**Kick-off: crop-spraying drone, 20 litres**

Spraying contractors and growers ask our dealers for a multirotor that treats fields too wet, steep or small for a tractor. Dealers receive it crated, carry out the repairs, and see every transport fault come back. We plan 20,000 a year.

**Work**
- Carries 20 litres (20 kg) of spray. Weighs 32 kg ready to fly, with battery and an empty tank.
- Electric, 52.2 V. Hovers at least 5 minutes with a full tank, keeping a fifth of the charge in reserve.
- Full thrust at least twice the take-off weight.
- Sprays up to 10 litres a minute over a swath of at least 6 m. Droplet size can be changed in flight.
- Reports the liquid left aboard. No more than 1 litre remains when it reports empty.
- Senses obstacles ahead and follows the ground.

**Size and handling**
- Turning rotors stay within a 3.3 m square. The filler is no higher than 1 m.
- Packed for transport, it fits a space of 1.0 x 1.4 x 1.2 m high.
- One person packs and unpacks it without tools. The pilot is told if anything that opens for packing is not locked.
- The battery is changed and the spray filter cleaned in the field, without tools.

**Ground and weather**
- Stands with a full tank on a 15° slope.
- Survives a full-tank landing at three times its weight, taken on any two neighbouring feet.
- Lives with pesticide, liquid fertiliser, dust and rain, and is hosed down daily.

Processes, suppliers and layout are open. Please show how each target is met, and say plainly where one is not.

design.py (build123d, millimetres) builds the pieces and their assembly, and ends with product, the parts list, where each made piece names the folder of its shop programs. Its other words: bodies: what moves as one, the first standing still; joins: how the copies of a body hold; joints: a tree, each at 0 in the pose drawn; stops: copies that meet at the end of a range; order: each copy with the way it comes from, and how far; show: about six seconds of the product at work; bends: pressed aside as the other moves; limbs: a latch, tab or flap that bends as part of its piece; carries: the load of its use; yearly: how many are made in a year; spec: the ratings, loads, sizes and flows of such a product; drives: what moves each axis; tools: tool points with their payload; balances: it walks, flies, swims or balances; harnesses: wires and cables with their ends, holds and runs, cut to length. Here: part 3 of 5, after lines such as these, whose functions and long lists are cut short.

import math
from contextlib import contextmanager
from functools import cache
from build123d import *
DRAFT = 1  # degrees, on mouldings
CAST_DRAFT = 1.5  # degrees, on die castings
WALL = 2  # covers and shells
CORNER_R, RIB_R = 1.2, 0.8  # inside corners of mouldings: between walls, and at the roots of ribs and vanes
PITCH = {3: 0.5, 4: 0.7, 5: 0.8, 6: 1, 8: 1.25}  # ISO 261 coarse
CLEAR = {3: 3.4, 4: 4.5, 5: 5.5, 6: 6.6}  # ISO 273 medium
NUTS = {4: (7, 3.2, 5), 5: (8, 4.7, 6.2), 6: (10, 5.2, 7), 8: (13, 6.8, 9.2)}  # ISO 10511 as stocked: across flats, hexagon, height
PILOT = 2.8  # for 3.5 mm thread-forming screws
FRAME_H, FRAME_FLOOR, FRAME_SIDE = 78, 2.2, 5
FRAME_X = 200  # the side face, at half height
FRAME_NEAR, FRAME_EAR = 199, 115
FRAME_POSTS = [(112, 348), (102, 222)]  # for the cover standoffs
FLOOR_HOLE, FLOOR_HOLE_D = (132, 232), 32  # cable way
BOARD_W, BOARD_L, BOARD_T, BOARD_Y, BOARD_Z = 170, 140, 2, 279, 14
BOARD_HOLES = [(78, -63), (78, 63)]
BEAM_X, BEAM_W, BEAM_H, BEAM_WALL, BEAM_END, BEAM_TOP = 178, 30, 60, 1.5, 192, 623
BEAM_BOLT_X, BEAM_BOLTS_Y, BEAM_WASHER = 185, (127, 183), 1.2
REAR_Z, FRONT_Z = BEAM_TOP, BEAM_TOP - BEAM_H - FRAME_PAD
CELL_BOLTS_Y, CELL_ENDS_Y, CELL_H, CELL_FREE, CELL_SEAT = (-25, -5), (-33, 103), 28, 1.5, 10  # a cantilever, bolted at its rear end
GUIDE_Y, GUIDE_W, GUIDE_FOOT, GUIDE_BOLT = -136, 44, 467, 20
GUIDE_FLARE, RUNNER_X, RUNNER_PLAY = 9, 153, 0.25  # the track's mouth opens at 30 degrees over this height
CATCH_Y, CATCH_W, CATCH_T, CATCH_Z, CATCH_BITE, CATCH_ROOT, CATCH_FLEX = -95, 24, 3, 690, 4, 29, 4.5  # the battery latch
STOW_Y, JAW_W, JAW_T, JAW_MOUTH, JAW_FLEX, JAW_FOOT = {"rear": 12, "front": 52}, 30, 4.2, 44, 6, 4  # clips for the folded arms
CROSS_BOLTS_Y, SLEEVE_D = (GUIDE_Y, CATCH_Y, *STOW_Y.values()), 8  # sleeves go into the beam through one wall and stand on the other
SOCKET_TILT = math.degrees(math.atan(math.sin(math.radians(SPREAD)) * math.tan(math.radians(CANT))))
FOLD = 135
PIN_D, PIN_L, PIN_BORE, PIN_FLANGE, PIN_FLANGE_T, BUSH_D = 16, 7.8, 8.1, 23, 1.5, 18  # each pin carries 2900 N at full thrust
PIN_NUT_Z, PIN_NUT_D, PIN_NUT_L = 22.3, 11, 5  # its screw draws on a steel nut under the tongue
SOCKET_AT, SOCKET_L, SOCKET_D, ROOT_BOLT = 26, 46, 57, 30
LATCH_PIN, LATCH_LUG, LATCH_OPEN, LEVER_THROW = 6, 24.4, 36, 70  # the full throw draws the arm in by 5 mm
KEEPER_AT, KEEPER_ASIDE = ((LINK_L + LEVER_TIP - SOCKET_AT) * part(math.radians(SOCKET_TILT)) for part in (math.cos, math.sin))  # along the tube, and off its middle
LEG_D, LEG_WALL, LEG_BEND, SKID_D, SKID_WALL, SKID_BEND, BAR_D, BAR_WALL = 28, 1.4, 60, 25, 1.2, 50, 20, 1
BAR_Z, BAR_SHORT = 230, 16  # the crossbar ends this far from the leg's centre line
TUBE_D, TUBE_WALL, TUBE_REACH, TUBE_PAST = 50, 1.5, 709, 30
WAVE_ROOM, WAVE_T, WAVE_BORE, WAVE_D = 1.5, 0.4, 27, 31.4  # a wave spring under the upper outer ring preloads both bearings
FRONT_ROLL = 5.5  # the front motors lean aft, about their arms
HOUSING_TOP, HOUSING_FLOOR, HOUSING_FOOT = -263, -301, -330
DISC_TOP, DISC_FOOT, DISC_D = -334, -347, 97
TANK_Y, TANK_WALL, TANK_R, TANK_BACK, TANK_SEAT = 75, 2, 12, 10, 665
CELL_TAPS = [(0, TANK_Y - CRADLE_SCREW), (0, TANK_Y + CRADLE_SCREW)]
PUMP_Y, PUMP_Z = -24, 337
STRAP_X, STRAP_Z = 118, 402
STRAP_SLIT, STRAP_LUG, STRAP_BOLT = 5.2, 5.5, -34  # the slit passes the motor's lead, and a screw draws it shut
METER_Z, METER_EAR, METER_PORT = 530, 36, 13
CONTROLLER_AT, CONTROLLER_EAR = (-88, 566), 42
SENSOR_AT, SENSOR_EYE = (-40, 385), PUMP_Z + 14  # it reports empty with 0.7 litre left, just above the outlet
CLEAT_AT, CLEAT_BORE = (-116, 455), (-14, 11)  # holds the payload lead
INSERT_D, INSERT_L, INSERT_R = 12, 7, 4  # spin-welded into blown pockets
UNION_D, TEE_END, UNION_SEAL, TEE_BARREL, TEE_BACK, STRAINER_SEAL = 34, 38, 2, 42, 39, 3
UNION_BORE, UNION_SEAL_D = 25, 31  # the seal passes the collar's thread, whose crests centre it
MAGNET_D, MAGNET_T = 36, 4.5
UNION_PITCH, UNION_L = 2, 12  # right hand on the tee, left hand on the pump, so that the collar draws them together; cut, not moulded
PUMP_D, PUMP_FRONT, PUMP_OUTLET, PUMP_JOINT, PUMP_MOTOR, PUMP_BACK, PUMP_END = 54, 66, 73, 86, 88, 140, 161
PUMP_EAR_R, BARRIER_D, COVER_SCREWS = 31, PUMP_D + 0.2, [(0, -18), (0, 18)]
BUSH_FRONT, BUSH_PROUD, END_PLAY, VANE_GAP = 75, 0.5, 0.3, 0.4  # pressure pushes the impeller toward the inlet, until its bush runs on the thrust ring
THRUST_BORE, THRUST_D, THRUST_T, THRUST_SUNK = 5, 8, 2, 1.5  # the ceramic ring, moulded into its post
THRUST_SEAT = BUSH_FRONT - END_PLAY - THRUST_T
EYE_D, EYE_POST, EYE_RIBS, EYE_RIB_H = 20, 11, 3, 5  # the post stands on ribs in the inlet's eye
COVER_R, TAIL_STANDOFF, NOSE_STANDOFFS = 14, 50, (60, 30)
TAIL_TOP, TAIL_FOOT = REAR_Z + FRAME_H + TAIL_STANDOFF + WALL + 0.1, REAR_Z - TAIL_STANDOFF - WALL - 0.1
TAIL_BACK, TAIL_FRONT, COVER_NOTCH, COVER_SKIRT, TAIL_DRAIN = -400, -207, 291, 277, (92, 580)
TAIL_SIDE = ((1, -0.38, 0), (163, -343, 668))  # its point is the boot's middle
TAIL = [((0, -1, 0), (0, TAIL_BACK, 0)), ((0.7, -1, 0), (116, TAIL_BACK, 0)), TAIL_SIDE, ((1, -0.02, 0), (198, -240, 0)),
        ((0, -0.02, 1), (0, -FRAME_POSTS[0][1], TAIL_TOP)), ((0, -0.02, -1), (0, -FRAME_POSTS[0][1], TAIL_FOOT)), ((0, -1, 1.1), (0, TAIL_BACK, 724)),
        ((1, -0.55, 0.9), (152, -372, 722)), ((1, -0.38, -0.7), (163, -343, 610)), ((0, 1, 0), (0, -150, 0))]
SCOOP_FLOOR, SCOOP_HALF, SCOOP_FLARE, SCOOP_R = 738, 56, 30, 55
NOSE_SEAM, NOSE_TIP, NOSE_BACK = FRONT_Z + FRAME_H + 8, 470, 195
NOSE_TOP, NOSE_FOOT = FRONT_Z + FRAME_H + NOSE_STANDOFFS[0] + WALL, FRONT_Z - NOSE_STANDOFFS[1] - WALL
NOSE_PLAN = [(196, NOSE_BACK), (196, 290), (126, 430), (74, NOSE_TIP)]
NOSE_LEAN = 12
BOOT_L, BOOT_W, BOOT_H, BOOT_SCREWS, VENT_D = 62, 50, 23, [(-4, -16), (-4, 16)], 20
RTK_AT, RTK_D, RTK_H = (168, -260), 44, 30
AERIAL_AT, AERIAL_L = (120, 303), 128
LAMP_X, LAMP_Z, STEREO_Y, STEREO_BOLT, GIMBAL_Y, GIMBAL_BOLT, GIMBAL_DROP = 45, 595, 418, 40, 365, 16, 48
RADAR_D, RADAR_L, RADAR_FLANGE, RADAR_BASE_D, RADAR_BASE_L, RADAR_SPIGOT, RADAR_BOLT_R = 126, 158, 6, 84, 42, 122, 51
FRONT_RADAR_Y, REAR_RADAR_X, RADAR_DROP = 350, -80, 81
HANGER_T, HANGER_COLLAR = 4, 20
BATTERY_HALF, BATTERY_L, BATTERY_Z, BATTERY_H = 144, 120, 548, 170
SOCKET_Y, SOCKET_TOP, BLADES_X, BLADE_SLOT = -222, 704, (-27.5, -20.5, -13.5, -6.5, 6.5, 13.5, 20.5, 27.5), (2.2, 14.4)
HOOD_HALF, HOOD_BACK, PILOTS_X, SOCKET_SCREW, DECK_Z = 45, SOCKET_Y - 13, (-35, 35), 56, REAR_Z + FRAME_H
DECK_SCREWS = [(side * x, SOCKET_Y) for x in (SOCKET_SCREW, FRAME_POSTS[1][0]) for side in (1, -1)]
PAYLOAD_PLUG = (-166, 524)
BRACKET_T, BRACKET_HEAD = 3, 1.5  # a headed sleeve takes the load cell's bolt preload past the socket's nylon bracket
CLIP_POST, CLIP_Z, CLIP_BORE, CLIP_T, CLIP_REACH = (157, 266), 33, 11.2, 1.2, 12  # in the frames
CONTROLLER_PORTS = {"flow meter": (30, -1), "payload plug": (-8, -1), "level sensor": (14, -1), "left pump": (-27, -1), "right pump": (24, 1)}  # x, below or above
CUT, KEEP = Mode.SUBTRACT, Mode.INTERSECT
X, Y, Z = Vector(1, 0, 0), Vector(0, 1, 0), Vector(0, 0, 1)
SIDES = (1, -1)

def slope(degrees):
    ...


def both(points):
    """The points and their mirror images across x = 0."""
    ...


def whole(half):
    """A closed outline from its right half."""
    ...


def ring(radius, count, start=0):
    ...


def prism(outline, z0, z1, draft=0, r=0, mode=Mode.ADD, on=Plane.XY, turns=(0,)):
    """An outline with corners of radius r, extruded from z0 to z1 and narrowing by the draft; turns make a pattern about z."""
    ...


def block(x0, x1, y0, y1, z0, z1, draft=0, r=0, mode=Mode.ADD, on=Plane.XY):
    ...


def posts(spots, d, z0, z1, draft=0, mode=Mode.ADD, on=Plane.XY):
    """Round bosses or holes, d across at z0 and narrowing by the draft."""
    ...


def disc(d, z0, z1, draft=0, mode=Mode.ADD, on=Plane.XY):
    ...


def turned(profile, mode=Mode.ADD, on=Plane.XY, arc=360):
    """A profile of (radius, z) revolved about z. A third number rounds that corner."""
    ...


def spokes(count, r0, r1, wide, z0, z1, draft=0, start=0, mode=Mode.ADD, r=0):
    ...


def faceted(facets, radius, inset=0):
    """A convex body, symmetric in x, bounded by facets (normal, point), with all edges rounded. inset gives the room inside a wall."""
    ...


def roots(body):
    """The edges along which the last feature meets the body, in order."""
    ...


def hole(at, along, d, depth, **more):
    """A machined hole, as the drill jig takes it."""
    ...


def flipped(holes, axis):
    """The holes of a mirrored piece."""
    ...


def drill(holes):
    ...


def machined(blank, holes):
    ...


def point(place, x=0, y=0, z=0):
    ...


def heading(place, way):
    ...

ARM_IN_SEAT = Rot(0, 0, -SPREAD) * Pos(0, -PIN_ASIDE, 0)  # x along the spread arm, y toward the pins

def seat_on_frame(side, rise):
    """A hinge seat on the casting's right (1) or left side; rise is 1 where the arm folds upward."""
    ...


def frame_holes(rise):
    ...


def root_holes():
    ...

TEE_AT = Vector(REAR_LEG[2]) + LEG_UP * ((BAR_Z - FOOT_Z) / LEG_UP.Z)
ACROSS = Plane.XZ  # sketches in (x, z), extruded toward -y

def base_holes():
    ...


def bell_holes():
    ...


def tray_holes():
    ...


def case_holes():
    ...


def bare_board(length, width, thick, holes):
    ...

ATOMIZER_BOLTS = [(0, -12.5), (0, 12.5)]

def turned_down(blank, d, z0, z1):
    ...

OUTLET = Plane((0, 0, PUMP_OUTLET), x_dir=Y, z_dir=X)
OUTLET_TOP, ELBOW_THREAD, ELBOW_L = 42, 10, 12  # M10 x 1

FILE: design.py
@cache
def pump_room():
    with BuildPart() as room:
        turned([(0, TEE_END), (UNION_BORE / 2, TEE_END), (UNION_BORE / 2 - 0.3, PUMP_FRONT - WALL), (EYE_D / 2, PUMP_FRONT - WALL), (EYE_D / 2 + 0.1, PUMP_FRONT),
                (23.3, PUMP_FRONT), (23.6, PUMP_JOINT - 1.2), (25.3, PUMP_JOINT - 1.2), (25.35, PUMP_JOINT + 1), (0, PUMP_JOINT + 1)], on=Plane.XY.rotated((0, 0, 180)))
    return room.part


@cache
def outlet_core():
    with BuildPart() as core:
        disc(8, 15, OUTLET_TOP, on=OUTLET)
        add(pump_room(), mode=CUT)
    return core.part


def pump_ears(z0, z1, draft=0):
    spokes(4, 22, PUMP_EAR_R + 4.5, 9, z0, z1, draft, 45, r=3)


@cache
def make_thrust_ring():
    with BuildPart() as washer:
        disc(THRUST_D, THRUST_SEAT, THRUST_SEAT + THRUST_T)
        disc(THRUST_BORE, THRUST_SEAT, THRUST_SEAT + THRUST_T, mode=CUT)
    return washer.part


@cache
def volute_moulding():
    with BuildPart() as housing:
        turned([(0, TEE_END + UNION_SEAL), (UNION_D / 2 + 0.1, TEE_END + UNION_SEAL), (17.4, PUMP_FRONT - 4), (25, PUMP_FRONT - WALL),
                (26.7, PUMP_FRONT - 1), (PUMP_D / 2 + 0.2, PUMP_OUTLET), (PUMP_D / 2, PUMP_JOINT), (0, PUMP_JOINT)], on=Plane.XY.rotated((0, 0, 180)))
        pump_ears(PUMP_OUTLET, PUMP_JOINT, DRAFT)
        disc(16, 20, OUTLET_TOP, on=OUTLET)
        add(pump_room(), mode=CUT)
        eye, rim = PUMP_FRONT - WALL, THRUST_SEAT + THRUST_SUNK
        with BuildSketch(Plane((0, 0, eye), x_dir=Y, z_dir=-Z)) as spider:
            Circle(EYE_POST / 2)
            with PolarLocations(0, EYE_RIBS):
                Rectangle(UNION_BORE / 2 + 1, WALL, align=(Align.MIN, Align.CENTER))
            fillet(spider.vertices(), RIB_R)
        extrude(amount=EYE_RIB_H, taper=DRAFT)
        disc(EYE_POST, eye, rim, DRAFT)
        disc(THRUST_BORE, eye - EYE_RIB_H, THRUST_SEAT, 0.55, CUT)
        disc(THRUST_D, THRUST_SEAT, rim, mode=CUT)
        disc(8, 15, OUTLET_TOP, mode=CUT, on=OUTLET)
        posts(ring(PUMP_EAR_R, 4, 45), CLEAR[3] + 0.2, PUMP_JOINT, PUMP_OUTLET, 0.6, CUT)
    return housing.part


def outlet_holes():
    return [hole((OUTLET_TOP, 0, PUMP_OUTLET), -X, ELBOW_THREAD - 1, ELBOW_L + 5, tap=ELBOW_THREAD, pitch=1, tap_depth=ELBOW_L + 2)]


@cache
def make_pump_housing():
    return machined(turned_down(volute_moulding(), UNION_D, TEE_END + UNION_SEAL, TEE_END + UNION_SEAL + UNION_L + 4), outlet_holes())


@cache
def make_pump_barrier():
    with BuildPart() as barrier:
        disc(BARRIER_D, PUMP_MOTOR, PUMP_JOINT, DRAFT)
        pump_ears(PUMP_MOTOR, PUMP_JOINT, DRAFT)
        disc(4, PUMP_JOINT, PUMP_JOINT - 12, 0.55)  # the impeller's spindle
        posts(ring(PUMP_EAR_R, 4, 45), CLEAR[3], PUMP_JOINT, PUMP_MOTOR, mode=CUT)
    return barrier.part


IMPELLER_BACK, IMPELLER_D = 80, 43


@cache
def make_impeller_magnet():
    with BuildPart() as magnet:
        disc(MAGNET_D, IMPELLER_BACK, IMPELLER_BACK + MAGNET_T)
        block(-20, 20, 1 - MAGNET_D / 2, MAGNET_D / 2 - 1, IMPELLER_BACK, PUMP_JOINT, mode=KEEP)  # driving flats
        disc(12, IMPELLER_BACK, PUMP_JOINT, mode=CUT)
        fillet(magnet.faces().filter_by(Axis.Z).edges(), RIB_R)
    return magnet.part


@cache
def make_impeller_bush():
    with BuildPart() as bush:
        turned([(2.06, BUSH_FRONT), (4, BUSH_FRONT), (4, 79), (3.4, 79), (3.4, 81), (4, 81), (4, PUMP_JOINT - 0.1), (2.06, PUMP_JOINT - 0.1)])
    return bush.part


@cache
def impeller_with_inserts():
    with BuildPart() as impeller:
        nose, face, lip = BUSH_FRONT + BUSH_PROUD, IMPELLER_BACK + MAGNET_T, PUMP_JOINT - 0.6
        turned([(2.06, BUSH_FRONT), (4, BUSH_FRONT), (4, nose), (5.7, nose), (5.8, IMPELLER_BACK - 2, RIB_R), (IMPELLER_D / 2, IMPELLER_BACK - 2),
                (IMPELLER_D / 2 - 0.7, lip), (16, lip), (15.9, face), (4, face), (4, PUMP_JOINT - 0.1), (2.06, PUMP_JOINT - 0.1)])
        spokes(7, 8, IMPELLER_D / 2 - 1, 2, IMPELLER_BACK - 1, PUMP_FRONT + VANE_GAP + END_PLAY, DRAFT)
        fillet(roots(impeller), RIB_R)
    return impeller.part

@cache
def make_impeller():
    """Moulded round its magnet and its carbon bush; at 9000 rpm it gives about 2 bar."""
    with BuildPart() as impeller:
        add(impeller_with_inserts())
        add([make_impeller_magnet(), make_impeller_bush()], mode=CUT)
    return impeller.part


@cache
def make_pump_motor():
    with BuildPart() as motor:
        disc(PUMP_D, PUMP_MOTOR, PUMP_BACK)
        pump_ears(PUMP_MOTOR, PUMP_MOTOR + 7)
        disc(39, PUMP_MOTOR, PUMP_MOTOR + 7, mode=CUT)
        disc(5.06, PUMP_MOTOR, PUMP_BACK - 4, mode=CUT)
        disc(25, PUMP_MOTOR + 14, PUMP_BACK - 12, mode=CUT)
        posts(ring(PUMP_EAR_R, 4, 45), 3, PUMP_MOTOR, PUMP_MOTOR + 7, mode=CUT)
        posts(COVER_SCREWS, 3, PUMP_BACK - 7, PUMP_BACK, mode=CUT)
    return motor.part


@cache
def make_pump_rotor():
    with BuildPart() as rotor:
        disc(36, PUMP_MOTOR + 0.5, PUMP_MOTOR + 6)  # the driving magnet
        disc(5, PUMP_MOTOR + 6, PUMP_BACK - 4.5)
        disc(24, PUMP_MOTOR + 14.1, PUMP_BACK - 12.1)
    return rotor.part


@cache
def make_pump_cover():
    with BuildPart() as cover:
        for inset, mode in ((0, Mode.ADD), (2, CUT)):
            with BuildPart(mode=mode) as shape:
                prism([(-28 + inset, -22 + inset), (0, -29 + inset), (38 - inset, -17 + inset), (38 - inset, 17 - inset), (0, 29 - inset), (-28 + inset, 22 - inset)],
                      PUMP_BACK, PUMP_END - inset, 5, 8 - inset)
                split(bisect_by=Plane((38 - 1.4 * inset, 0, PUMP_BACK + 7), z_dir=(-1, 0, -1)))
                if inset:
                    fillet([e for e in shape.edges() if e.bounding_box().min.Z > PUMP_BACK + 1], CORNER_R)
        posts(COVER_SCREWS, 10.5, PUMP_END - 1, PUMP_BACK, DRAFT)
        posts(COVER_SCREWS, 6.8, PUMP_END, PUMP_BACK + WALL, DRAFT, CUT)
        posts(COVER_SCREWS, CLEAR[3], PUMP_BACK, PUMP_END, mode=CUT)
    return cover.part


@cache
def strap_moulding():
    """z along the pump, x forward, y up."""
    wall, top = TANK_BACK - PUMP_Y, STRAP_Z - PUMP_Z
    with BuildPart() as strap:
        disc(PUMP_D + 6, 0, 9, DRAFT)
        block(wall - 3, wall, 8, top + 9, 0, 9, 0.5, 1)
        prism([(wall - 1, 9), (wall - 1, top - 7), (wall - 10, top - 7), (-4, 28), (10, 9)], 0, 1.5, DRAFT)
        prism([(wall - 1, top - 9), (wall - 1, top - 6), (wall - 11, top - 6), (-7, 28), (-3, 27), (wall - 10, top - 9)], 0, 8, DRAFT)
        web = strap.faces().filter_by(Axis.Z).filter_by_position(Axis.Z, 1, 2).sort_by(SortBy.AREA)[-1]
        fillet([e for e in web.edges() if e.length > 20], RIB_R)
        block(-STRAP_LUG, STRAP_LUG, STRAP_BOLT - 4.5, -26, 0, 4.5, 0.6, 1)
        block(-STRAP_SLIT / 2, STRAP_SLIT / 2, STRAP_BOLT - 6, -20, 9, 0, 0.6, mode=CUT)
        disc(PUMP_D + 0.2, 9, 0, 0.6, CUT)
        mirror(about=Plane.XY)
    return strap.part


def strap_holes():
    return [hole((TANK_BACK - PUMP_Y, STRAP_Z - PUMP_Z, 0), -X, CLEAR[4], 3), hole((STRAP_LUG, STRAP_BOLT, 0), -X, CLEAR[4], 2 * STRAP_LUG)]


@cache
def make_pump_strap():
    return machined(strap_moulding(), strap_holes())


ELBOW_UP, ELBOW_OUT = 14, 18


@cache
def make_pump_elbow():
    """Stands on the outlet boss; its nut points along -y."""
    out = Plane((0, 0, ELBOW_UP), z_dir=-Y)
    with BuildPart() as elbow:
        disc(ELBOW_THREAD, -ELBOW_L, 0)
        disc(17, 0, ELBOW_UP + 9)
        disc(13, 0, ELBOW_OUT, on=out)
        prism(ring(10, 6), 9, ELBOW_OUT, on=out)
        disc(6, -ELBOW_L, ELBOW_UP + 3.5, mode=CUT)
        disc(5.8, 0, ELBOW_OUT, mode=CUT, on=out)
    return elbow.part


METER_HALF, METER_OUT = 50, 18


@cache
def make_flow_meter():
    with BuildPart() as meter:
        block(-29, 29, -36, 36, 0, 36, r=4)
        block(-METER_EAR - 7, METER_EAR + 7, -8, 8, 0, 3, r=4)
        posts(both([(METER_EAR, 0)]), CLEAR[4], 0, 3, mode=CUT)
        ports = both([(METER_PORT, METER_OUT)])
        posts(ports, 18, -METER_HALF, METER_HALF, on=ACROSS)
        posts(ports, 7, -METER_HALF, METER_HALF, mode=CUT, on=ACROSS)
    return meter.part


@cache
def make_tank_controller():
    with BuildPart() as unit:
        block(-38, 38, -32, 32, 0, 24, r=5)
        block(-8, 8, -CONTROLLER_EAR - 7, CONTROLLER_EAR + 7, 0, 3, r=4)
        posts([(0, s * CONTROLLER_EAR) for s in SIDES], CLEAR[4], 0, 3, mode=CUT)
        for x, up in list(CONTROLLER_PORTS.values())[2:]:  # M8 sockets
            posts([(x, 12)], 8, -32 * up, -25 * up, mode=CUT, on=ACROSS)
    return unit.part


@cache
def make_level_sensor():
    eye = SENSOR_EYE - SENSOR_AT[1]
    with BuildPart() as sensor:
        block(-9, 9, eye - 9, 18, 0, 3, r=3)
        posts([(0, eye)], 16, 3, 5)
        block(-6, 6, 8, 18, 3, 8, r=2)
        disc(CLEAR[4], 0, 3, mode=CUT)
    return sensor.part


@cache
def make_cable_cleat():
    with BuildPart() as cleat:
        block(-22, 7, -12, 12, 0, 3, r=3)
        block(-22, -6, -12, 12, 0, 20, r=3)
        disc(CLEAR[4], 0, 3, mode=CUT)
        posts([(0, CLEAT_BORE[1])], 6.8, -22, -6, mode=CUT, on=Plane.YZ)
    return cleat.part


# ---------------------------------------------------------------- covers
def scoop(inset):
    """The hollow between the tail's shoulders."""
    with BuildPart() as hollow:
        for x, rise in ((-SCOOP_HALF - SCOOP_FLARE, 18), (-SCOOP_HALF, 0), (SCOOP_HALF, 0), (SCOOP_HALF + SCOOP_FLARE, 18)):
            back, floor = TAIL_BACK - 1 - rise + inset, SCOOP_FLOOR + rise - inset
            with BuildSketch(Plane.YZ.offset(x + math.copysign(0.3 * inset, x))) as section:
                Polygon((back, 600), (back, floor), (-140, floor + 5), (-140, 800), (-450, 800), (-450, 600), align=None)
                fillet(section.vertices().sort_by_distance((back, floor, 0))[0], SCOOP_R + rise - inset)
        loft(ruled=True)
    return hollow.part


@cache
def tail_body(inset=0):
    with BuildPart() as body:
        add(faceted(TAIL, COVER_R, inset))
        add(scoop(inset), mode=CUT)
        split(bisect_by=Plane.XZ.offset(-TAIL_FRONT - inset))
    return body.part


@cache
def tail_notches():
    """Their sides lean 3 degrees or more, as the mould's parting follows them."""
    with BuildPart() as notches:
        prism([(-COVER_SKIRT, 500), (-COVER_SKIRT, REAR_Z - 4), (-COVER_NOTCH, REAR_Z - 3), (-COVER_NOTCH, REAR_Z + FRAME_H + 2), (-200, REAR_Z + FRAME_H + 7), (-200, 500)],
              -250, 250, on=Plane.YZ)  # clears the hinges and legs
        prism(whole([(HOOD_HALF + 2, HOOD_BACK - 3), (HOOD_HALF + 4.5, -200)]), 690, 800)  # and the battery's hood
    return notches.part


@cache
def tail_moulding():
    with BuildPart() as cover:
        add(tail_body())
        add(tail_body(WALL), mode=CUT)
        add(tail_notches(), mode=CUT)
    return cover.part


def boot_seat(end, side):
    """Where a boot lies on the tail (-1) or the nose: z out of the cover, x toward the hinge."""
    if end < 0:
        normal, at = map(Vector, TAIL_SIDE)
    else:
        (x0, y0), (x1, y1) = NOSE_PLAN[1:3]
        out = Vector(y1 - y0, x0 - x1, 0).normalized()
        normal, at = out - Z * slope(NOSE_LEAN), Vector(x0 + 0.45 * (x1 - x0), y0 + 0.45 * (y1 - y0), NOSE_SEAM) - (Z + out * slope(NOSE_LEAN)) * 45
    normal, at = Vector(side * normal.X, normal.Y, normal.Z), Vector(side * at.X, at.Y, at.Z)
    return Plane(at, x_dir=normal.cross(Z) * side * end, z_dir=normal).location


def boot_holes(end):
    seats = [boot_seat(end, side) for side in SIDES]
    return [hole(point(seat, x, y), heading(seat, -Z), d, WALL + 0.5) for seat in seats for x, y, d in [(-12, 0, 14), *[(x, y, 3.8) for x, y in BOOT_SCREWS]]]


def on_tail_top(x, y):
    return Plane((x, y, TAIL_TOP + 0.02 * (y + FRAME_POSTS[0][1])), x_dir=X, z_dir=(0, -0.02, 1)).location


def tail_holes():
    holes = [hole((x, -y, z), way, CLEAR[4], WALL + 2) for x, y in both(FRAME_POSTS[:1]) for z, way in ((TAIL_TOP + 1, -Z), (TAIL_FOOT - 1, Z))]
    holes += [hole((x, TAIL_BACK, z), Y, 4, 6) for x, z in both([TAIL_DRAIN])]
    return holes + boot_holes(-1) + [hole(point(on_tail_top(x, y), z=1), heading(on_tail_top(x, y), -Z), 12.5, WALL + 2) for x, y in both([RTK_AT])]


@cache
def make_tail_cover():
    return machined(tail_moulding(), tail_holes())


@cache
def make_tail_deck():
    """Shuts the tail cover's mouth above the frame, steadies the battery socket, and drains the well round it forward."""
    well, back, face = HOOD_HALF + 4, HOOD_BACK - 3, TAIL_FRONT - 1
    with BuildPart() as walls:
        block(-FRAME_X, FRAME_X, face - 2.4, face, DECK_Z, TAIL_TOP, 0.6)
        block(-well - 2.4, well + 2.4, back - 2.4, face - 1, DECK_Z, TAIL_TOP, 0.6)
        block(-well - 0.5, well + 0.5, back - 0.5, face + 5, TAIL_TOP, DECK_Z, 0.6, 1, CUT)
        add(tail_body(WALL + 0.2), mode=KEEP)
    with BuildPart() as deck:
        prism(whole([(FRAME_POSTS[1][0] + 7, back - 4), (FRAME_POSTS[1][0] + 16, face - 4), (FRAME_X - 3, face - 4), (FRAME_X - 3, 0.5 - FRAME_NEAR)]), DECK_Z, DECK_Z + WALL, 2, 2)
        add(walls.part)
        fillet([e for e in roots(deck) if abs(e.center().X) < FRAME_X - 10], RIB_R)
        block(-39.3, 39.3, SOCKET_Y - 10.3, SOCKET_Y + 10.3, DECK_Z + WALL, DECK_Z, 2, 3, CUT)
        posts(DECK_SCREWS, CLEAR[4], DECK_Z, DECK_Z + WALL, mode=CUT)
    return deck.part


@cache
def nose_body(crown):
    with BuildPart() as body:
        prism(whole(NOSE_PLAN), NOSE_SEAM, crown, NOSE_LEAN, 42)
        fillet(body.faces().sort_by(Axis.Z)[-1 if crown > NOSE_SEAM else 0].edges(), COVER_R - 4)
    return body.part


@cache
def nose_moulding(crown):
    with BuildPart() as cover:
        add(nose_body(crown))
        offset(amount=-WALL, openings=cover.faces().sort_by(Axis.Z)[0 if crown > NOSE_SEAM else -1])
        if crown > NOSE_SEAM:
            spots = [(0, FRONT_RADAR_Y, RADAR_BASE_D + 1), *[(x, FRONT_RADAR_Y + y, CLEAR[4]) for x, y in ring(RADAR_BOLT_R, 4, 45)]]
        else:
            prism([(COVER_SKIRT, 500), (COVER_SKIRT, NOSE_FOOT + WALL), (COVER_SKIRT + 1, FRONT_Z - 4), (COVER_NOTCH, FRONT_Z - 3), (COVER_NOTCH + 2, 700), (150, 700), (150, 500)],
                  -210, 210, mode=CUT, on=Plane.YZ)
            spots = [(0, STEREO_Y, 14), (0, GIMBAL_Y, 14), *both([(*AERIAL_AT, 12.5), (STEREO_BOLT, STEREO_Y, CLEAR[4]), (GIMBAL_BOLT, GIMBAL_Y, CLEAR[4])])]
        for x, y, d in [*spots, *[(x, y, CLEAR[4]) for x, y in both(FRAME_POSTS if crown > NOSE_SEAM else FRAME_POSTS[:1])]]:
            posts([(x, y)], d, crown - WALL, crown + WALL, mode=CUT)
    return cover.part


@cache
def make_upper_nose():
    return nose_moulding(NOSE_TOP)


def lamp_seat(side):
    return Plane((side * LAMP_X, NOSE_TIP - (NOSE_SEAM - LAMP_Z) * slope(NOSE_LEAN), LAMP_Z), x_dir=X, z_dir=(0, 1, -slope(NOSE_LEAN))).location


def nose_holes():
    return boot_holes(1) + [hole(point(lamp_seat(side)), heading(lamp_seat(side), -Z), 12.5, WALL + 0.5) for side in SIDES]


@cache
def make_lower_nose():
    return machined(nose_moulding(NOSE_FOOT), nose_holes())


@cache
def boot_mouth():
    with BuildPart() as mouth:
        posts([(0, VENT_D / 2)], VENT_D, 20, 60, on=Plane.YZ)
        prism(whole([(VENT_D / 2 + 0.6, -1), (VENT_D / 2 - 0.02, VENT_D / 2 + 0.6)]), 20, 60, on=Plane.YZ)
    return mouth.part


@cache
def make_boot():
    with BuildPart() as boot:
        block(-BOOT_L / 2, BOOT_L / 2, -BOOT_W / 2, BOOT_W / 2, 0, BOOT_H, 4, 8)
        fillet(boot.faces().sort_by(Axis.Z)[-1].edges(), 4)
        offset(amount=-2, openings=boot.faces().sort_by(Axis.Z)[0])
        add(boot_mouth(), mode=CUT)
        posts(BOOT_SCREWS, 7.6, BOOT_H - 1, 0, 0.7)
        posts(BOOT_SCREWS, PILOT + 0.1, 0, BOOT_H - 3, 0.6, CUT)
    return boot.part


@cache
def make_bay_vent():
    """Lets the covers breathe through a membrane, under the boot."""
    with BuildPart() as vent:
        folds = [(VENT_D / 2 - 2 * (k % 2), 32 + 1.5 * k) for k in range(9)]
        turned([(0, 8), (VENT_D / 2, 8), *folds, (0, folds[-1][1])], on=Plane((0, 0, VENT_D / 2), z_dir=X))
        block(-18, 9, -6, 6, 6, 16)
        block(-10, 2, -21.5, 21.5, 6, 9)
        posts(BOOT_SCREWS, 7.5, 6, 9, mode=CUT)
    return vent.part


# ---------------------------------------------------------------- radars, cameras and aerials
def radome_holes(d=CLEAR[3], depth=4.5):
    return [hole((x, y, RADAR_FLANGE + 4.5), -Vector(x, y).normalized(), d, depth) for x, y in ring(RADAR_D / 2 + 0.95, 3, 30)]


@cache
def make_radar_base():
    with BuildPart() as base:
        turned([(0, -RADAR_BASE_L), (RADAR_BASE_D / 2 - 4, -RADAR_BASE_L), (RADAR_BASE_D / 2, 4 - RADAR_BASE_L), (RADAR_BASE_D / 2, 0), (RADAR_D / 2 + 2, 0),
                (RADAR_D / 2 + 2, RADAR_FLANGE), (RADAR_SPIGOT / 2 - 0.1, RADAR_FLANGE), (RADAR_SPIGOT / 2 - 0.1, RADAR_FLANGE + 8),
                (6.03, RADAR_FLANGE + 8), (6.03, -8), (25, -8), (25, -30), (0, -30)])
        posts(ring(RADAR_BOLT_R, 4, 45), 4, 0, 9, mode=CUT)
        drill(radome_holes(3, 12))
        for y in range(-24, 25, 8):  # cooling grooves
            block(-24, 24, y - 2, y + 2, -RADAR_BASE_L, 3 - RADAR_BASE_L, mode=CUT)
    return base.part


@cache
def make_radar_array():
    with BuildPart() as array:
        disc(49, -29.9, -8.1)
        disc(12, -9, 18)
        block(-50, 50, -8, 8, 17, RADAR_L - 18, r=3)
    return array.part


@cache
def radome_moulding():
    r, bore = RADAR_D / 2, RADAR_SPIGOT / 2
    with BuildPart() as dome:
        turned([(bore + 0.1, RADAR_FLANGE), (r + 1, RADAR_FLANGE), (r + 1, RADAR_FLANGE + 2.4), (r + 0.8, 15), (r - 0.5, 17), (r - 1.8, RADAR_L - 16), (r - 2.3, RADAR_L - 16), (r - 2.5, RADAR_L), (0, RADAR_L), (0, RADAR_L - 14), (3.5, RADAR_L - 14),
                (3.8, RADAR_L - 1.6), (r - 3.9, RADAR_L - 1.6), (r - 3.7, RADAR_L - 17), (r - 3.4, RADAR_L - 19), (bore, 15)])
        fillet([e for e in dome.edges().filter_by(GeomType.CIRCLE) if e.radius > 50 and e.arc_center.Z > RADAR_L - 3], 4)
        disc(PILOT + 0.1, RADAR_L, RADAR_L - 12, 0.6, CUT)
    return dome.part


@cache
def make_radome():
    return machined(radome_moulding(), radome_holes())


def hanger_collar():
    """The slit collar round the crossbar, at the top of both hangers."""
    posts([(0, RADAR_DROP)], BAR_D + 7, 0, HANGER_COLLAR, DRAFT)
    block(-5, 5, RADAR_DROP + 10, RADAR_DROP + 24, 0, HANGER_COLLAR, 0.5, 1)
    posts([(0, RADAR_DROP)], BAR_D - 0.4, HANGER_COLLAR, 0, 0.7, CUT)
    block(-1.2, 1.2, RADAR_DROP, RADAR_DROP + 26, HANGER_COLLAR + 1, -1, 0.6, mode=CUT)


HANGER_BOLT = (RADAR_DROP + 18.5, HANGER_COLLAR / 2)


def hanger_holes():
    return [hole((0, RADAR_DROP, HANGER_COLLAR), -Z, BAR_D, HANGER_COLLAR), hole((5, *HANGER_BOLT), -X, CLEAR[4], 10)]


@cache
def ring_hanger_moulding():
    with BuildPart() as hanger:
        disc(RADAR_D + 4, 0, HANGER_T, 2)
        prism(whole([(42, 48), (11, RADAR_DROP)]), 0, HANGER_T, 2)
        disc(RADAR_BASE_D + 1, HANGER_T, 0, 2, CUT)
        posts(ring(RADAR_BOLT_R, 4, 45), CLEAR[4], 0, HANGER_T, mode=CUT)
        hanger_collar()
    return hanger.part


@cache
def make_ring_hanger():
    return machined(ring_hanger_moulding(), hanger_holes())


@cache
def end_hanger_moulding():
    with BuildPart() as hanger:
        prism(whole([(9, -10), (12, RADAR_DROP)]), 0, HANGER_T, 2, 6)
        disc(3.8, 0, HANGER_T, mode=CUT)
        hanger_collar()
    return hanger.part


@cache
def make_end_hanger():
    return machined(end_hanger_moulding(), hanger_holes())


STUD_L, PANEL_NUT = 9, 4  # M12 x 1 studs of aerials and lamps


@cache
def make_satellite_aerial():
    with BuildPart() as aerial:
        turned([(0, -STUD_L), (6, -STUD_L), (6, 0), (RTK_D / 2 + 1, 0), (RTK_D / 2, 3), (RTK_D / 2 - 1, RTK_H), (0, RTK_H)])
        fillet(aerial.edges().sort_by(Axis.Z)[-1], 3)
    return aerial.part


@cache
def make_radio_aerial():
    with BuildPart() as aerial:
        turned([(0, -STUD_L), (6, -STUD_L), (6, 0), (9, 0), (9, 12), (5.5, 20), (4.5, AERIAL_L), (0, AERIAL_L)])
        fillet(aerial.edges().sort_by(Axis.Z)[-1], 3)
    return aerial.part


@cache
def make_lamp():
    with BuildPart() as lamp:
        turned([(0, -STUD_L), (6, -STUD_L), (6, 0), (19, 0), (17, 10), (14, 10), (13, 8), (0, 11)])
    return lamp.part


@cache
def make_panel_nut():
    with BuildPart() as nut:
        prism(ring(9.8, 6), 0, PANEL_NUT)
        disc(12, 0, PANEL_NUT, mode=CUT)
    return nut.part


@cache
def make_stereo_camera():
    with BuildPart() as bar:
        block(-80, 80, -26, 0, -14, 14, r=9, on=ACROSS)
        posts(both([(66, -13)]), 17, -14, -19, on=ACROSS)
        posts(both([(66, -13)]), 11, -19, -17, mode=CUT, on=ACROSS)
        posts(both([(STEREO_BOLT, 0)]), 4, 0, -9, mode=CUT)
    return bar.part


@cache
def make_camera_mount():
    with BuildPart() as mount:
        block(-40, 27, -14, 14, -10, 0, r=4)
        for x0, x1 in ((-40, -21), (21, 27)):
            block(x0, x1, -10, 10, -GIMBAL_DROP, -5)
            posts([(0, -GIMBAL_DROP)], 32, x0, x1, on=Plane.YZ)
        posts([(0, -GIMBAL_DROP)], 8.06, -34, 25, mode=CUT, on=Plane.YZ)
        posts(both([(GIMBAL_BOLT, 0)]), 4, 0, -9, mode=CUT)
    return mount.part


@cache
def make_pilot_camera():
    with BuildPart() as camera:
        block(-17, 17, -17, 17, -20.8, 20.8, r=8, on=Plane.YZ)
        disc(8, -33.5, 24.5, on=Plane.YZ)
        disc(27, 0, -28, on=ACROSS)
        disc(19, -28, -26, mode=CUT, on=ACROSS)
    return camera.part


# ---------------------------------------------------------------- supply and electronics
@cache
def make_battery():
    y, z, wide, lug = SOCKET_Y - GUIDE_Y, SOCKET_TOP - BATTERY_Z, GUIDE_W / 2 - 3.4, BEAM_X - BEAM_W / 2 - CATCH_T - 1
    with BuildPart() as pack:
        block(-BATTERY_HALF, BATTERY_HALF, -BATTERY_L / 2, BATTERY_L / 2, 0, BATTERY_H, r=12)
        block(-RUNNER_X, RUNNER_X, -wide, wide, 4, 110, r=2)  # runners
        block(-RUNNER_X, RUNNER_X, -wide, wide, 4, 0.15, 20, 2)
        prism([(BATTERY_HALF - 2, -26), (lug, -6), (lug, 0), (BATTERY_HALF - 2, 0)], -CATCH_W / 2, CATCH_W / 2,
              on=Plane(Pos(0, CATCH_Y - GUIDE_Y, CATCH_Z - BATTERY_Z) * ACROSS.location))  # the latch hooks over this
        block(-HOOD_HALF, HOOD_HALF, HOOD_BACK - GUIDE_Y, 0, z, BATTERY_H, r=5)  # hood with the sprung contacts
        for x in BLADES_X:
            block(x - 1.7, x + 1.7, y - 7.8, y + 7.8, z, BATTERY_H - 3, mode=CUT)
            block(x - 3, x + 3, y - 9.1, y + 9.1, z, z + 2.5, 30, mode=CUT)
        posts([(x, y) for x in PILOTS_X], 7, z, BATTERY_H - 1, mode=CUT)
        block(-65, 65, -38, 38, BATTERY_H - 34, BATTERY_H, r=10, mode=CUT)
        block(-11, 11, BATTERY_H - 12, BATTERY_H, -66, 66, r=4, on=Plane.YZ)  # handle
        posts([(100, 0)], 16, BATTERY_H - 1, BATTERY_H, mode=CUT)  # button
    return pack.part


SOCKET_FLANGE = FRAME_H - BOARD_Z - BOARD_T


@cache
def make_battery_socket():
    high, flange = SOCKET_TOP - REAR_Z - BOARD_Z - BOARD_T, SOCKET_FLANGE
    with BuildPart() as socket:
        block(-39, 39, -10, 10, 0, high - 1, r=3)  # the pack rests on its guides, not here
        block(-SOCKET_SCREW - 6, SOCKET_SCREW + 6, -13, 13, flange - 9, flange, r=5)
        posts(both([(SOCKET_SCREW, 0)]), 4, flange - 9, flange, mode=CUT)
        posts([(x, 0) for x in PILOTS_X], 6, high - 1, high + 8)
        posts([(x, 0) for x in PILOTS_X], 6, high + 8, high + 12.5, 25)
        for x in BLADES_X:
            block(x - 1, x + 1, -7, 7, high - 2, high + 9.5)
            block(x - 1, x + 1, -6, 6, -BOARD_T - 1, 1)
    return socket.part


@cache
def make_power_board():
    with BuildPart() as board:
        add(bare_board(BOARD_W, BOARD_L, BOARD_T, both(BOARD_HOLES)))
        with BuildSketch(), Locations([(x, -SOCKET_Y - BOARD_Y) for x in BLADES_X]):
            SlotOverall(*BLADE_SLOT[::-1], rotation=90)
        extrude(amount=BOARD_T, mode=CUT)
    return board.part


MODULES_X, MODULE_Y, MODULE_W, MODULE_L, MODULE_H, MODULE_EAR = (-37, 0, 37), 22, 34, 50, 20, 30


def module_holes():
    return [(x, MODULE_Y + side * MODULE_EAR) for x in MODULES_X for side in SIDES]


@cache
def make_front_board():
    return bare_board(BOARD_W, BOARD_L, BOARD_T, both(BOARD_HOLES) + module_holes())


@cache
def make_module():
    with BuildPart() as module:
        block(-MODULE_W / 2, MODULE_W / 2, -MODULE_L / 2, MODULE_L / 2, 0, MODULE_H, r=3)
        block(-5, 5, -MODULE_EAR - 4, MODULE_EAR + 4, 0, 7, r=3)
        posts([(0, side * MODULE_EAR) for side in SIDES], 3, 0, 7, mode=CUT)
        for x in range(-10, 11, 5):
            block(x - 1.2, x + 1.2, -20, 5, MODULE_H - 3, MODULE_H, mode=CUT)
    return module.part


@cache
def make_load_cell():
    (back, tip), bolts = CELL_ENDS_Y, both([(BEAM_BOLT_X - BEAM_X, y) for y in CELL_BOLTS_Y])
    with BuildPart() as cell:
        block(-13, 13, back, tip, CELL_FREE, CELL_H - 4, r=3)
        block(-13, 13, back, CELL_BOLTS_Y[1] + 8, 0, CELL_FREE, r=3)  # foot
        block(-13, 13, CELL_TAPS[0][1] - 7, tip, CELL_H - 4, CELL_H, r=3)  # load pad
        posts(CELL_TAPS, 4, CELL_H - 8, CELL_H, mode=CUT)
        posts([(y, 13) for y in (15, 35)], 16, -13, 13, mode=CUT, on=Plane.YZ)
        block(15, 35, 10, 16, -13, 13, mode=CUT, on=Plane.YZ)
        posts(bolts, CLEAR[5], 0, CELL_SEAT, mode=CUT)
        posts(bolts, 9.5, CELL_SEAT, CELL_H, mode=CUT)
    return cell.part


@cache
def make_payload_socket():
    """Hangs from the left beam on the load cell's rear bolt; z = 0 is the beam's underside."""
    drop = PAYLOAD_PLUG[1] - (BEAM_TOP - BEAM_H)
    across = PAYLOAD_PLUG[0] + BEAM_BOLT_X
    with BuildPart() as socket:
        block(-8, across, -66, 8, -BRACKET_T, 0, r=3)
        block(across - 14, across + 14, -66, -32, drop - 15, -1, r=4)
        disc(SLEEVE_D + 0.1, -BRACKET_T, 0, mode=CUT)
        posts([(across, drop)], 18, 32, 44, mode=CUT, on=ACROSS)
    return socket.part


@cache
def make_payload_plug():
    with BuildPart() as plug:
        turned([(0, -12), (9, -12), (9, 0), (12, 0), (12, 16), (15, 16), (15, 42), (8, 56), (5, 76), (0, 76)])
    return plug.part


@cache
def make_plug_ring():
    with BuildPart() as nut:
        disc(35, 0, 16)
        posts(ring(19, 10), 6, 0, 16, mode=CUT)
        disc(24, 0, 16, mode=CUT)
    return nut.part


# ---------------------------------------------------------------- standard parts
@cache
def make_screw(standard, d, length):
    """ISO 4762 cap screw, ISO 7380 button screw or pan-head tapping screw."""
    with BuildPart() as screw:
        if standard == "ISO4762":
            r, high = {3: 2.75, 4: 3.5, 5: 4.25, 6: 5}[d], d
            head = [(r, 0.9 * d), (0.9 * r, d)]
        else:
            r, high = {3: 2.85, 3.5: 3.3, 4: 3.8, 5: 4.75, 6: 5.25, 8: 7}[d], (0.8 if standard == "TAPPING" else 0.55) * d
            head = [(r, 0.15 * high), (0.88 * r, 0.5 * high), (0.5 * r, high)]
        turned([(0, -length), (0.38 * d, -length), (d / 2, 0.12 * d - length), (d / 2, 0), (r, 0), *head, (0, high)])
        prism(ring(0.36 * d, 6), 0.45 * high, high, mode=CUT)
    return screw.part


@cache
def make_nut(d):
    """ISO 10511."""
    flats, hexagon, high = NUTS[d]
    with BuildPart() as nut:
        prism(ring(flats / math.sqrt(3), 6), 0, hexagon)
        disc(0.93 * flats, hexagon, high, 15)
        disc(d, 0, high, mode=CUT)
    return nut.part


@cache
def make_latch_pin():
    """ISO 7379, 6 x 30; z = 0 is the shoulder's end."""
    with BuildPart() as screw:
        disc(5, -9.5, 0)
        disc(LATCH_PIN - 0.02, 0, 30)
        disc(10, 30, 34.5)
        prism(ring(1.74, 6), 32, 34.5, mode=CUT)
    return screw.part


@cache
def make_standoff(length):
    with BuildPart() as standoff:
        prism(ring(7 / math.sqrt(3), 6), 0, length)
        disc(4, -8, 0)
        disc(4, length - 10, length, mode=CUT)
    return standoff.part


@cache
def make_washer(bore, outside, thick):
    """Also the rings of bearings, sleeves and flat seals."""
    with BuildPart() as washer:
        disc(outside, 0, thick)
        disc(bore, 0, thick, mode=CUT)
    return washer.part


@cache
def make_wave_spring():
    """Three waves, drawn 0.15 into the shoulder and the ring that they press on."""
    with BuildPart() as spring:
        for k in range(24):
            ends = []
            for turn in (15 * k, 15 * k + 15):
                z = (WAVE_ROOM - WAVE_T) / 2 + (WAVE_ROOM + 0.3 - WAVE_T) / 2 * math.cos(math.radians(3 * turn))
                corners = [(WAVE_BORE / 2, 0, z), (WAVE_D / 2, 0, z), (WAVE_D / 2, 0, z + WAVE_T), (WAVE_BORE / 2, 0, z + WAVE_T)]
                ends.append(Rot(0, 0, turn) * Face(Wire.make_polygon(corners)))
            loft(ends, ruled=True)
    return spring.part


@cache
def make_flanged_sleeve(bore, d, length, flange, thick):
    """Also press-in and rivet nuts, and cable bushes. z = 0 is the underside of the flange."""
    with BuildPart() as sleeve:
        turned([(bore / 2, -length), (d / 2 - 0.4, -length), (d / 2, 0.6 - length), (d / 2, 0), (flange / 2, 0), (flange / 2, 0.7 * thick),
                (flange / 2 - 0.3 * thick, thick), (bore / 2, thick)])
    return sleeve.part


@cache
def make_hinge_bush():
    with BuildPart() as bush:
        bore, r = PIN_D / 2 + 0.03, BUSH_D / 2 + 0.04
        turned([(bore, 1), (PIN_FLANGE / 2, 1), (PIN_FLANGE / 2, 0), (r, 0), (r, -4.5), (r - 0.4, -5), (bore, -5)])
    return bush.part


@cache
def make_cable_grommet():
    with BuildPart() as grommet:
        r, top = FLOOR_HOLE_D / 2, FRAME_FLOOR
        turned([(r - 3, -1), (r - 2, -2), (r + 1, -2), (r + 3, 0), (r, 0), (r, top), (r + 3, top), (r + 1, top + 2), (r - 2, top + 2), (r - 3, top + 1)])
    return grommet.part


@cache
def make_cable_clip():
    middle = [(-CLIP_REACH, CLIP_BORE / 2 + CLIP_T)]
    with BuildPart() as clip:
        block(-5, 5, -CLIP_REACH, 5, 0, 2 * CLIP_T)
        posts(middle, CLIP_BORE + 2 * CLIP_T, -5, 5, on=Plane.YZ)
        posts(middle, CLIP_BORE, -5, 5, mode=CUT, on=Plane.YZ)
        disc(CLEAR[4], 0, 2 * CLIP_T, mode=CUT)
    return clip.part


@cache
def make_o_ring(bore, cord):
    with BuildPart() as seal:
        Torus((bore + cord) / 2, cord / 2)
    return seal.part


# ---------------------------------------------------------------- pieces
BLACK, NYLON, GREY, PAINT, ANODISED = "#2b2c2f plastic", "PA6-GF30", "#98a1ab plastic", "#26272a paint", "black anodised"
CAST, TUBING, STEEL = "aluminium A380", "aluminium 6061-T6", "stainless steel 304"
MADE = {
    (CAST, PAINT): ["Rear frame", "Front frame", "Hinge seat", "Right arm root", "Left arm root", "Latch lever", "Motor base", "Motor bell", "Blade clamp"],
    (CAST, "aluminium"): ["Controller case"],
    (TUBING, ANODISED): ["Side beam", "Beam plate", "Right rear leg", "Left rear leg", "Right front leg", "Left front leg", "Skid", "Crossbar"],
    (STEEL, "stainless steel"): ["Latch link"],
    ("stainless steel 303", "stainless steel"): ["Motor shaft", "Hinge pin"],
    (NYLON, BLACK): ["Battery guide", "Tee half A", "Tee half B", "Motor mount", "Right guard", "Left guard", "Fan disc", "Controller saddle", "Controller tray",
                     "Right stalk", "Left stalk", "Pump strap", "Ring hanger", "End hanger", "Right tank cradle", "Left tank cradle", "Battery latch",
                     "Rear arm clip", "Front arm clip"],
    (NYLON, "#7d8388 plastic"): ["Blade CCW", "Blade CW", "Blade core CCW", "Blade core CW"],
    ("PA6", BLACK): ["Lever keeper", "Beam liner"],
    ("PP-GF30", BLACK): ["Atomizer housing", "Atomizer disc", "Sump tee", "Strainer cap", "Pump collar", "Pump housing", "Pump cover", "Impeller"],
    ("PPS-GF40", BLACK): ["Pump barrier"],
    ("HDPE", "#eeece8 plastic"): ["Tank"],
    ("PP", BLACK): ["Tank cap"],
    ("rubber EPDM", "black rubber"): ["Cap gasket", "Controller gasket"],
    ("ASA", GREY): ["Tail cover", "Tail deck", "Upper nose", "Lower nose", "Radome"],
    ("ASA", "#3d444c plastic"): ["Boot"],
    ("FR4", "green plastic"): ["Controller board", "Power board", "Front board"],
}
PIECES = {name: {"folder": name.lower().replace(" ", "_"), "material": material, "finish": finish} for (material, finish), names in MADE.items() for name in names}


def thread(d, start, end, male=False, pitch=None):
    return {"male": male, "d": d, "pitch": pitch or PITCH[d], "from": list(start), "to": list(end)}


def taps(d, spots, z0, z1):
    return [thread(d, (x, y, z0), (x, y, z1)) for x, y in spots]


def coarse(d, pitch, z0, z1, male=False):
    return thread(d, (0, 0, z0), (0, 0, z1), male, pitch)


def bought(name, material, finish, grams, threads=None, **more):
    return {"bought": name, "material": material, "finish": finish, "grams": grams, **({"threads": threads} if threads else {}), **more}


ROTOR_MOTOR = "frameless brushless outrunner motor 100 x 33, 48 KV, 52 V 4000 W"
PUMP_DRIVE = "sealed brushless pump motor with coupling magnet, 52 V 80 W"
DISC_DRIVE = "sealed brushless atomizer motor with driver, 52 V 100 W"
RADAR = "rotating phased-array radar scanner with motor, 12 V 12 W"
GIMBAL = "pilot camera on a tilt servo, 12 V 4 W"
STUD = [coarse(12, 1, 0, -STUD_L, True)]
MODULE_TAPS = taps(3, [(0, side * MODULE_EAR) for side in SIDES], 0, 7)
PIECES |= {
    **{f"{which} arm tube": bought(f"roll-wrapped carbon fibre tube 50 x 47 x 739, drilled for the {which.lower()}", "carbon fibre", "#1e2024 plastic", 260)
       for which in ("Rear", "Right front", "Left front")},
    "Stator": bought(ROTOR_MOTOR, "copper on silicon steel", "copper", 960),
    "Magnet ring": bought(ROTOR_MOTOR, "steel and NdFeB", "#33343a paint", 400),
    "Bearing outer": {"bought": "BEARING 6002"},  # sealed and with more clearance, 6002-2RS C3
    "Bearing inner": {"bought": "BEARING 6002"},
    "Shaft washer": bought("large washer ISO 7093 M6, A2", STEEL, "stainless steel", 2.8),
    "Beam washer": bought("large washer ISO 7093 M5, A2", STEEL, "stainless steel", 1.5),
    "Cable grommet": bought("open grommet 26 x 32 for a 2.2 mm wall", "rubber EPDM", "black rubber", 4),
    "Guide sleeve": bought("aluminium spacer 8 x 5.3 x 28.5", "aluminium", "aluminium", 2.1),
    "Bearing spacer": bought("ground spacer tube 15.1 x 19 x 22, aluminium", "aluminium", "aluminium", 6.2),
    "Blade sleeve": bought("spacer tube 8.1 x 10 x 15.8, stainless", STEEL, "stainless steel", 3.4),
    "Latch buffer": bought("polyurethane buffer 12 x 18, 95 Shore A, stud M4 x 6", "rubber", "black rubber", 4, [coarse(4, 0.7, 0, -6, True)]),
    "Latch magnet": bought("disc magnet 5 x 4, N52", "NdFeB", "nickel", 0.6),
    "Wave spring": bought("bearing preload wave washer 27 x 31.4 x 0.4, free height 3, 100 N at 1.5", "stainless spring steel 301", "stainless steel", 0.7, flexible=True),
    "Motor sleeve": bought("headed compression limiter 8 x 5.3 x 68, head 14 x 4, aluminium", "aluminium", "aluminium", 6.6),
    "Socket sleeve": bought("headed compression limiter 8 x 5.3 x 3, head 14 x 1.5, stainless", STEEL, "stainless steel", 2.2),
    "Hinge nut": bought("knurled press-in flange nut M8, shank 11 x 5, stainless", STEEL, "stainless steel", 5.5, [coarse(8, PITCH[8], -PIN_NUT_L, 2.5)]),
    "Crush sleeve": bought("aluminium spacer 8 x 5.3 x 58.5", "aluminium", "aluminium", 4.4),
    "Blade washer": bought("PTFE washer 10.2 x 32 x 1", "PTFE", "white plastic", 1.6),
    "Hinge bush": bought("flanged plain bush 16 x 18 x 6, flange 23, plastic", "filled pa6 with solid lubricant", "dark grey plastic", 0.7),
    "Latch pin": bought("shoulder screw 6 x 30, M5, ISO 7379, stainless", "stainless steel 420", "stainless steel", 10.4, [coarse(5, 0.8, 0, -9.5, True)]),

    "Cable cleat": bought("hinged cleat for a 7 mm cable, M4", "PA6", BLACK, 6),
    "Feed bush": bought("push-in cable bush 25 x 21, 8 long", "PA6", BLACK, 1.7),
    "Cable clip": bought("P-clip for an 11 mm bundle, M4", "PA6", BLACK, 1.2),
    "Thermal pad": bought("soft thermal gap pad 52 x 48 x 3", "silicone", "grey rubber", 14),
    **{f"{name} grommet": bought(f"split sealing grommet {sizes}", "rubber EPDM", "black rubber", 1)
       for name, sizes in {"Pack": "18, four holes", "Phase": "18, three holes", "Atomizer": "11 x 5.2", "Light": "11 x 3"}.items()},
    "Arm light": bought("LED navigation light 36 to 60 V 1 W", "PC", "white plastic", 16),
    "Spray valve": bought("anti-drip solenoid valve 36 to 60 V 3 W, bore 6", "PP", BLACK, 75),
    "Feed nipple": bought("snap-in hose nipple 8 x 10", "PP", BLACK, 1),
    "Feed hose": bought("silicone hose 15 x 10", "silicone", "#dfe6e4 plastic", 14),
    "Atomizer motor": bought(DISC_DRIVE, "aluminium", ANODISED, 110, taps(3, ATOMIZER_BOLTS, HOUSING_FLOOR, HOUSING_FLOOR + 7)),
    "Atomizer rotor": bought(DISC_DRIVE, "stainless steel 316", "stainless steel", 60, [coarse(5, 0.8, DISC_TOP - 4, DISC_TOP - 14, True)]),
    "Breather": bought("push-in breather valve 12", "rubber EPDM", "black rubber", 2),
    "Tank insert": bought("blind spin-weld boss 12 x 7, HDPE round a flanged brass nut M4", "HDPE", "#eeece8 plastic", 2, [coarse(4, 0.7, 0, 0.8 - INSERT_L)]),
    "Sump grommet": bought("tank grommet 24.5 x 32, lip 38, for walls of 2 to 3.5", "rubber FKM", "black rubber", 11),
    "Strainer": bought("strainer cartridge 35 x 57, 100 mesh", "stainless steel 316", "stainless steel", 12),
    "Strainer seal": bought("flat seal 36 x 39.5 x 3.5", "rubber FKM", "black rubber", 1.4),
    "Union seal": bought("flat seal 25 x 31 x 2.5", "rubber FKM", "black rubber", 1),
    "Pump seal": {"bought": "ORING 47.5x1.5", "material": "rubber FKM"},
    "Impeller magnet": bought("encapsulated 8-pole ring magnet 36 x 12 x 4.5 with two flats", "NdFeB", BLACK, 28),
    "Impeller bush": bought("grooved carbon pump bush 4 x 8 x 11", "carbon graphite", BLACK, 0.7),
    "Thrust ring": bought("lapped ceramic thrust washer 5 x 8 x 2, alumina", "alumina ceramic", "white plastic", 0.24),
    "Pump motor": bought(PUMP_DRIVE, "aluminium", ANODISED, 190, taps(3, ring(PUMP_EAR_R, 4, 45), PUMP_MOTOR, PUMP_MOTOR + 7) + taps(3, COVER_SCREWS, PUMP_BACK, PUMP_BACK - 7)),
    "Pump rotor": bought(PUMP_DRIVE, "steel and NdFeB", "steel", 80),
    "Pump elbow": bought("swivel hose elbow M10 x 1 with captive seal, for 10 mm hose", "PP", BLACK, 8, [coarse(ELBOW_THREAD, 1, 0, -ELBOW_L, True)]),
    "Flow meter": bought("two-channel electromagnetic flow meter 12 V 1 W", "PP", BLACK, 170),
    "Tank controller": bought("sealed two-channel pump driver 52 V 4 A, CAN", "PA6", BLACK, 140),
    "Level sensor": bought("capacitive empty-tank sensor 12 V", "PA6", BLACK, 12),
    "Payload socket": bought("sealed payload connector socket 60 V 8 A, 6 poles, on its bracket", "PA6", BLACK, 50),
    "Payload plug": bought("sealed payload connector plug 60 V 8 A, 6 poles", "PA6", BLACK, 40),
    "Plug ring": bought("sealed payload connector plug 60 V 8 A, 6 poles", "PA6", "#d9622b plastic", 8),
    "Load cell": bought("single-point load cell 50 kg, 12 V, CAN", "aluminium", ANODISED, 170, taps(4, CELL_TAPS, CELL_H, CELL_H - 8)),
    "Lock sensor": bought("potted Hall switch 6 x 7, 3.3 V, range 5 mm", "PA6", BLACK, 1),
    "Bay vent": bought("membrane vent in a ribbed sleeve", "PA6", BLACK, 8),
    "Radar base": bought(RADAR, "aluminium", ANODISED, 290, taps(4, ring(RADAR_BOLT_R, 4, 45), 0, 9)
                         + [thread(3, h["at"], Vector(h["at"]) + Vector(h["along"]) * 12) for h in radome_holes()]),
    "Radar array": bought(RADAR, "aluminium", "aluminium", 210),
    "Satellite aerial": bought("RTK satellite aerial, M12 stud", "ASA", GREY, 35, STUD),
    "Radio aerial": bought("radio aerial 2.4 and 5.8 GHz, M12 stud", "ASA", BLACK, 20, STUD),
    "Lamp": bought("LED spot lamp 12 V 4 W, M12 stud", "aluminium", "aluminium", 25, STUD),
    "Panel nut": bought("panel nut M12 x 1", "brass", "nickel", 4.6, [coarse(12, 1, 0, PANEL_NUT)]),
    "Stereo camera": bought("stereo camera bar 12 V 3 W", "aluminium", PAINT, 110, taps(4, both([(STEREO_BOLT, 0)]), 0, -9)),
    "Camera mount": bought(GIMBAL, "aluminium", PAINT, 70, taps(4, both([(GIMBAL_BOLT, 0)]), 0, -9)),
    "Pilot camera": bought(GIMBAL, "aluminium", PAINT, 45),
    "Battery": bought("lithium flight battery 14S 52.2 V 13 Ah, with switch, protection board and thermistor", "PC", "#3a3d42 plastic", 6000),
    "Battery socket": bought("eight-blade battery connector 60 V 400 A with pilots and gasketed flange", "PA6", BLACK, 190,
                             taps(4, both([(SOCKET_SCREW, 0)]), SOCKET_FLANGE, SOCKET_FLANGE - 9)),
    "Avionics module": bought("flight controller module with IMU and barometer, 12 V 4 W", "aluminium", "aluminium", 70, MODULE_TAPS),
    "Radio module": bought("radio link module 12 V 4 W", "aluminium", "aluminium", 60, MODULE_TAPS),
    "Spray module": bought("spray control module 12 V 1 W", "aluminium", "aluminium", 60, MODULE_TAPS),
    **{f"Standoff {length}": bought(f"male-female hexagon standoff M4 x {length} + 8, 7 across flats, aluminium", "aluminium", "aluminium", round(0.11 * length, 1),
                                    [coarse(4, 0.7, 0, -8, True), coarse(4, 0.7, length, length - 10)]) for length in (TAIL_STANDOFF, *NOSE_STANDOFFS)},
}
for piece, holes in {"Rear frame": frame_holes(1), "Front frame": frame_holes(-1), "Right arm root": root_holes(), "Left arm root": flipped(root_holes(), 2),
                     "Motor base": base_holes(), "Motor bell": bell_holes(), "Controller case": case_holes(), "Controller tray": tray_holes()}.items():
    PIECES[piece]["threads"] = [thread(h["tap"], h["at"], Vector(h["at"]) + Vector(h["along"]) * h["tap_depth"]) for h in holes if "tap" in h]

# ---------------------------------------------------------------- assembly, in its order
PLACES, BODIES, JOINS, JOINTS, STOPS, DRIVES, NAMED = {}, {"frame": []}, [], [], [], [], {}
STEPS, BENDS, LIMBS = [[]], [], []
OVER = Rot(180, 0, 0)


def copy_of(piece, place, body="frame"):
    PLACES.setdefault(piece, []).append(place)
    name = f"{piece}-{len(PLACES[piece])}"
    BODIES.setdefault(body, []).append(name)
    return name


def step(names, way, travel, **more):
    STEPS[-1].append({"put": names, **({"from": list(way), "travel": travel} if STEPS[-1] and not {"in_place", "path"} & set(more) else {}), **more})


def put(piece, place, body="frame", way=Z, travel=60, **more):
    """Fits one copy. It comes from way, in its own coordinates."""
    name = copy_of(piece, place, body)
    step([name], heading(place, way), travel, **more)
    return name


@contextmanager
def group(name, way, travel, **more):
    """What is put inside is built aside, and then fitted as one."""
    STEPS.append([])
    yield
    steps = STEPS.pop()
    STEPS[-1].append({"group": name, "steps": steps})
    step(["@" + name], way, travel, **more)


def facing(place, at, way):
    return place * Plane(at, z_dir=way).location


def nut(d, place, body="frame", travel=14):
    PIECES[f"Locknut M{d}"] = {"bought": f"ISO10511 M{d}", "finish": "stainless steel"}
    return put(f"Locknut M{d}", place, body, travel=travel)


def screw(kind, d, length, place, body="frame", grip=None, lead_in=2):
    """A screw whose head bears at place, and with grip its locknut."""
    # Screws that go into tapped holes are bought with a locking patch, which the standard names leave out
    size = f"{d}x{length}" if kind == "Tapping" else f"M{d}x{length}"
    PIECES[f"{kind} screw {size}"] = {"bought": {"Cap": "ISO4762 ", "Button": "ISO7380 ", "Tapping": "TAPPING "}[kind] + size, "finish": "stainless steel"}
    name = put(f"{kind} screw {size}", place, body, travel=length + lead_in)
    if grip:
        nut(d, place * Pos(0, 0, -grip) * OVER, body)
    return name


def hinge(name, on, place, **more):
    JOINTS.append({"name": name, "type": "hinge", "on": on, "moves": name, "at": list(point(place)), "axis": list(heading(place, Z)), **more})


def limb(name, copy, place, box, root, axis, flex):
    """What lies in the box bends about its root."""
    LIMBS.append({"name": name, "of": copy, "box": [list(corner) for corner in box], "at": list(point(place, *root)), "axis": list(heading(place, axis)), "range": [0, flex]})


def unit(name, fixed, moving, place, on="frame", way=Z, travel=60, pivot=Location(), rated=0.05, rpm=900, **more):
    """A bought unit with its own motor."""
    pair = NAMED[name] = [copy_of(fixed, place, on), copy_of(moving, place * Pos(pivot.position), name)]
    step(pair, heading(place, way), travel)
    hinge(name, on, place * pivot, **more)
    DRIVES.append({"joint": name, "by": pair, "rated": rated, "peak": 2 * rated, "speed": 6 * rpm})
    return pair


FRAMES = {"rear": Pos(0, 0, REAR_Z) * Rot(0, 0, 180), "front": Pos(0, 0, FRONT_Z)}
ENDS, HANDS = {"rear": -1, "front": 1}, {"right": 1, "left": -1}
BOARDS = {end: FRAMES[end] * Pos(0, BOARD_Y, BOARD_Z) for end in ENDS}
SEATS, SOCKETS, KEEPERS, TIPS, ROLLS, CLIPS, STOWS, JAWS_AT = ({} for _ in range(8))
for end, fore in ENDS.items():
    for hand, side in HANDS.items():
        corner = f"{end} {hand}"
        SEATS[corner] = FRAMES[end] * seat_on_frame(side * fore, -fore)
        SOCKETS[corner] = SEATS[corner] * ARM_IN_SEAT * Pos(SOCKET_AT, 0, 0) * Rot(0, -side * SOCKET_TILT, 0)
        KEEPERS[corner] = SOCKETS[corner] * Plane((KEEPER_AT, 0, 0), x_dir=-Y, z_dir=X * side).location
        folded = SEATS[corner] * Rot(0, 0, FOLD) * SEATS[corner].inverse() * SOCKETS[corner]
        lying = heading(folded, X)
        stow = Plane((side * (BEAM_X + BEAM_W / 2), STOW_Y[end], BEAM_TOP - BEAM_H / 2), x_dir=X * side, z_dir=Vector(0, lying.Y, lying.Z) * side * fore)
        STOWS[corner], JAWS_AT[end] = stow.location, tuple(stow.to_local_coords(Axis(point(folded), lying).intersect(stow)))[:2]
        along, up = heading(SOCKETS[corner], X), Z + X * side * slope(CAST_DRAFT)
        ROLLS[corner] = side * FRONT_ROLL if end == "front" else 0
        TIPS[corner] = Plane(point(SOCKETS[corner], TUBE_REACH), x_dir=along, z_dir=up - along * up.dot(along)).location * Rot(ROLLS[corner], 0, 0)
REAR_RADAR = Plane((REAR_RADAR_X, TEE_AT.Y, BAR_Z - RADAR_DROP), x_dir=Y, z_dir=X).location
FRONT_RADAR = Pos(0, FRONT_RADAR_Y, NOSE_TOP)
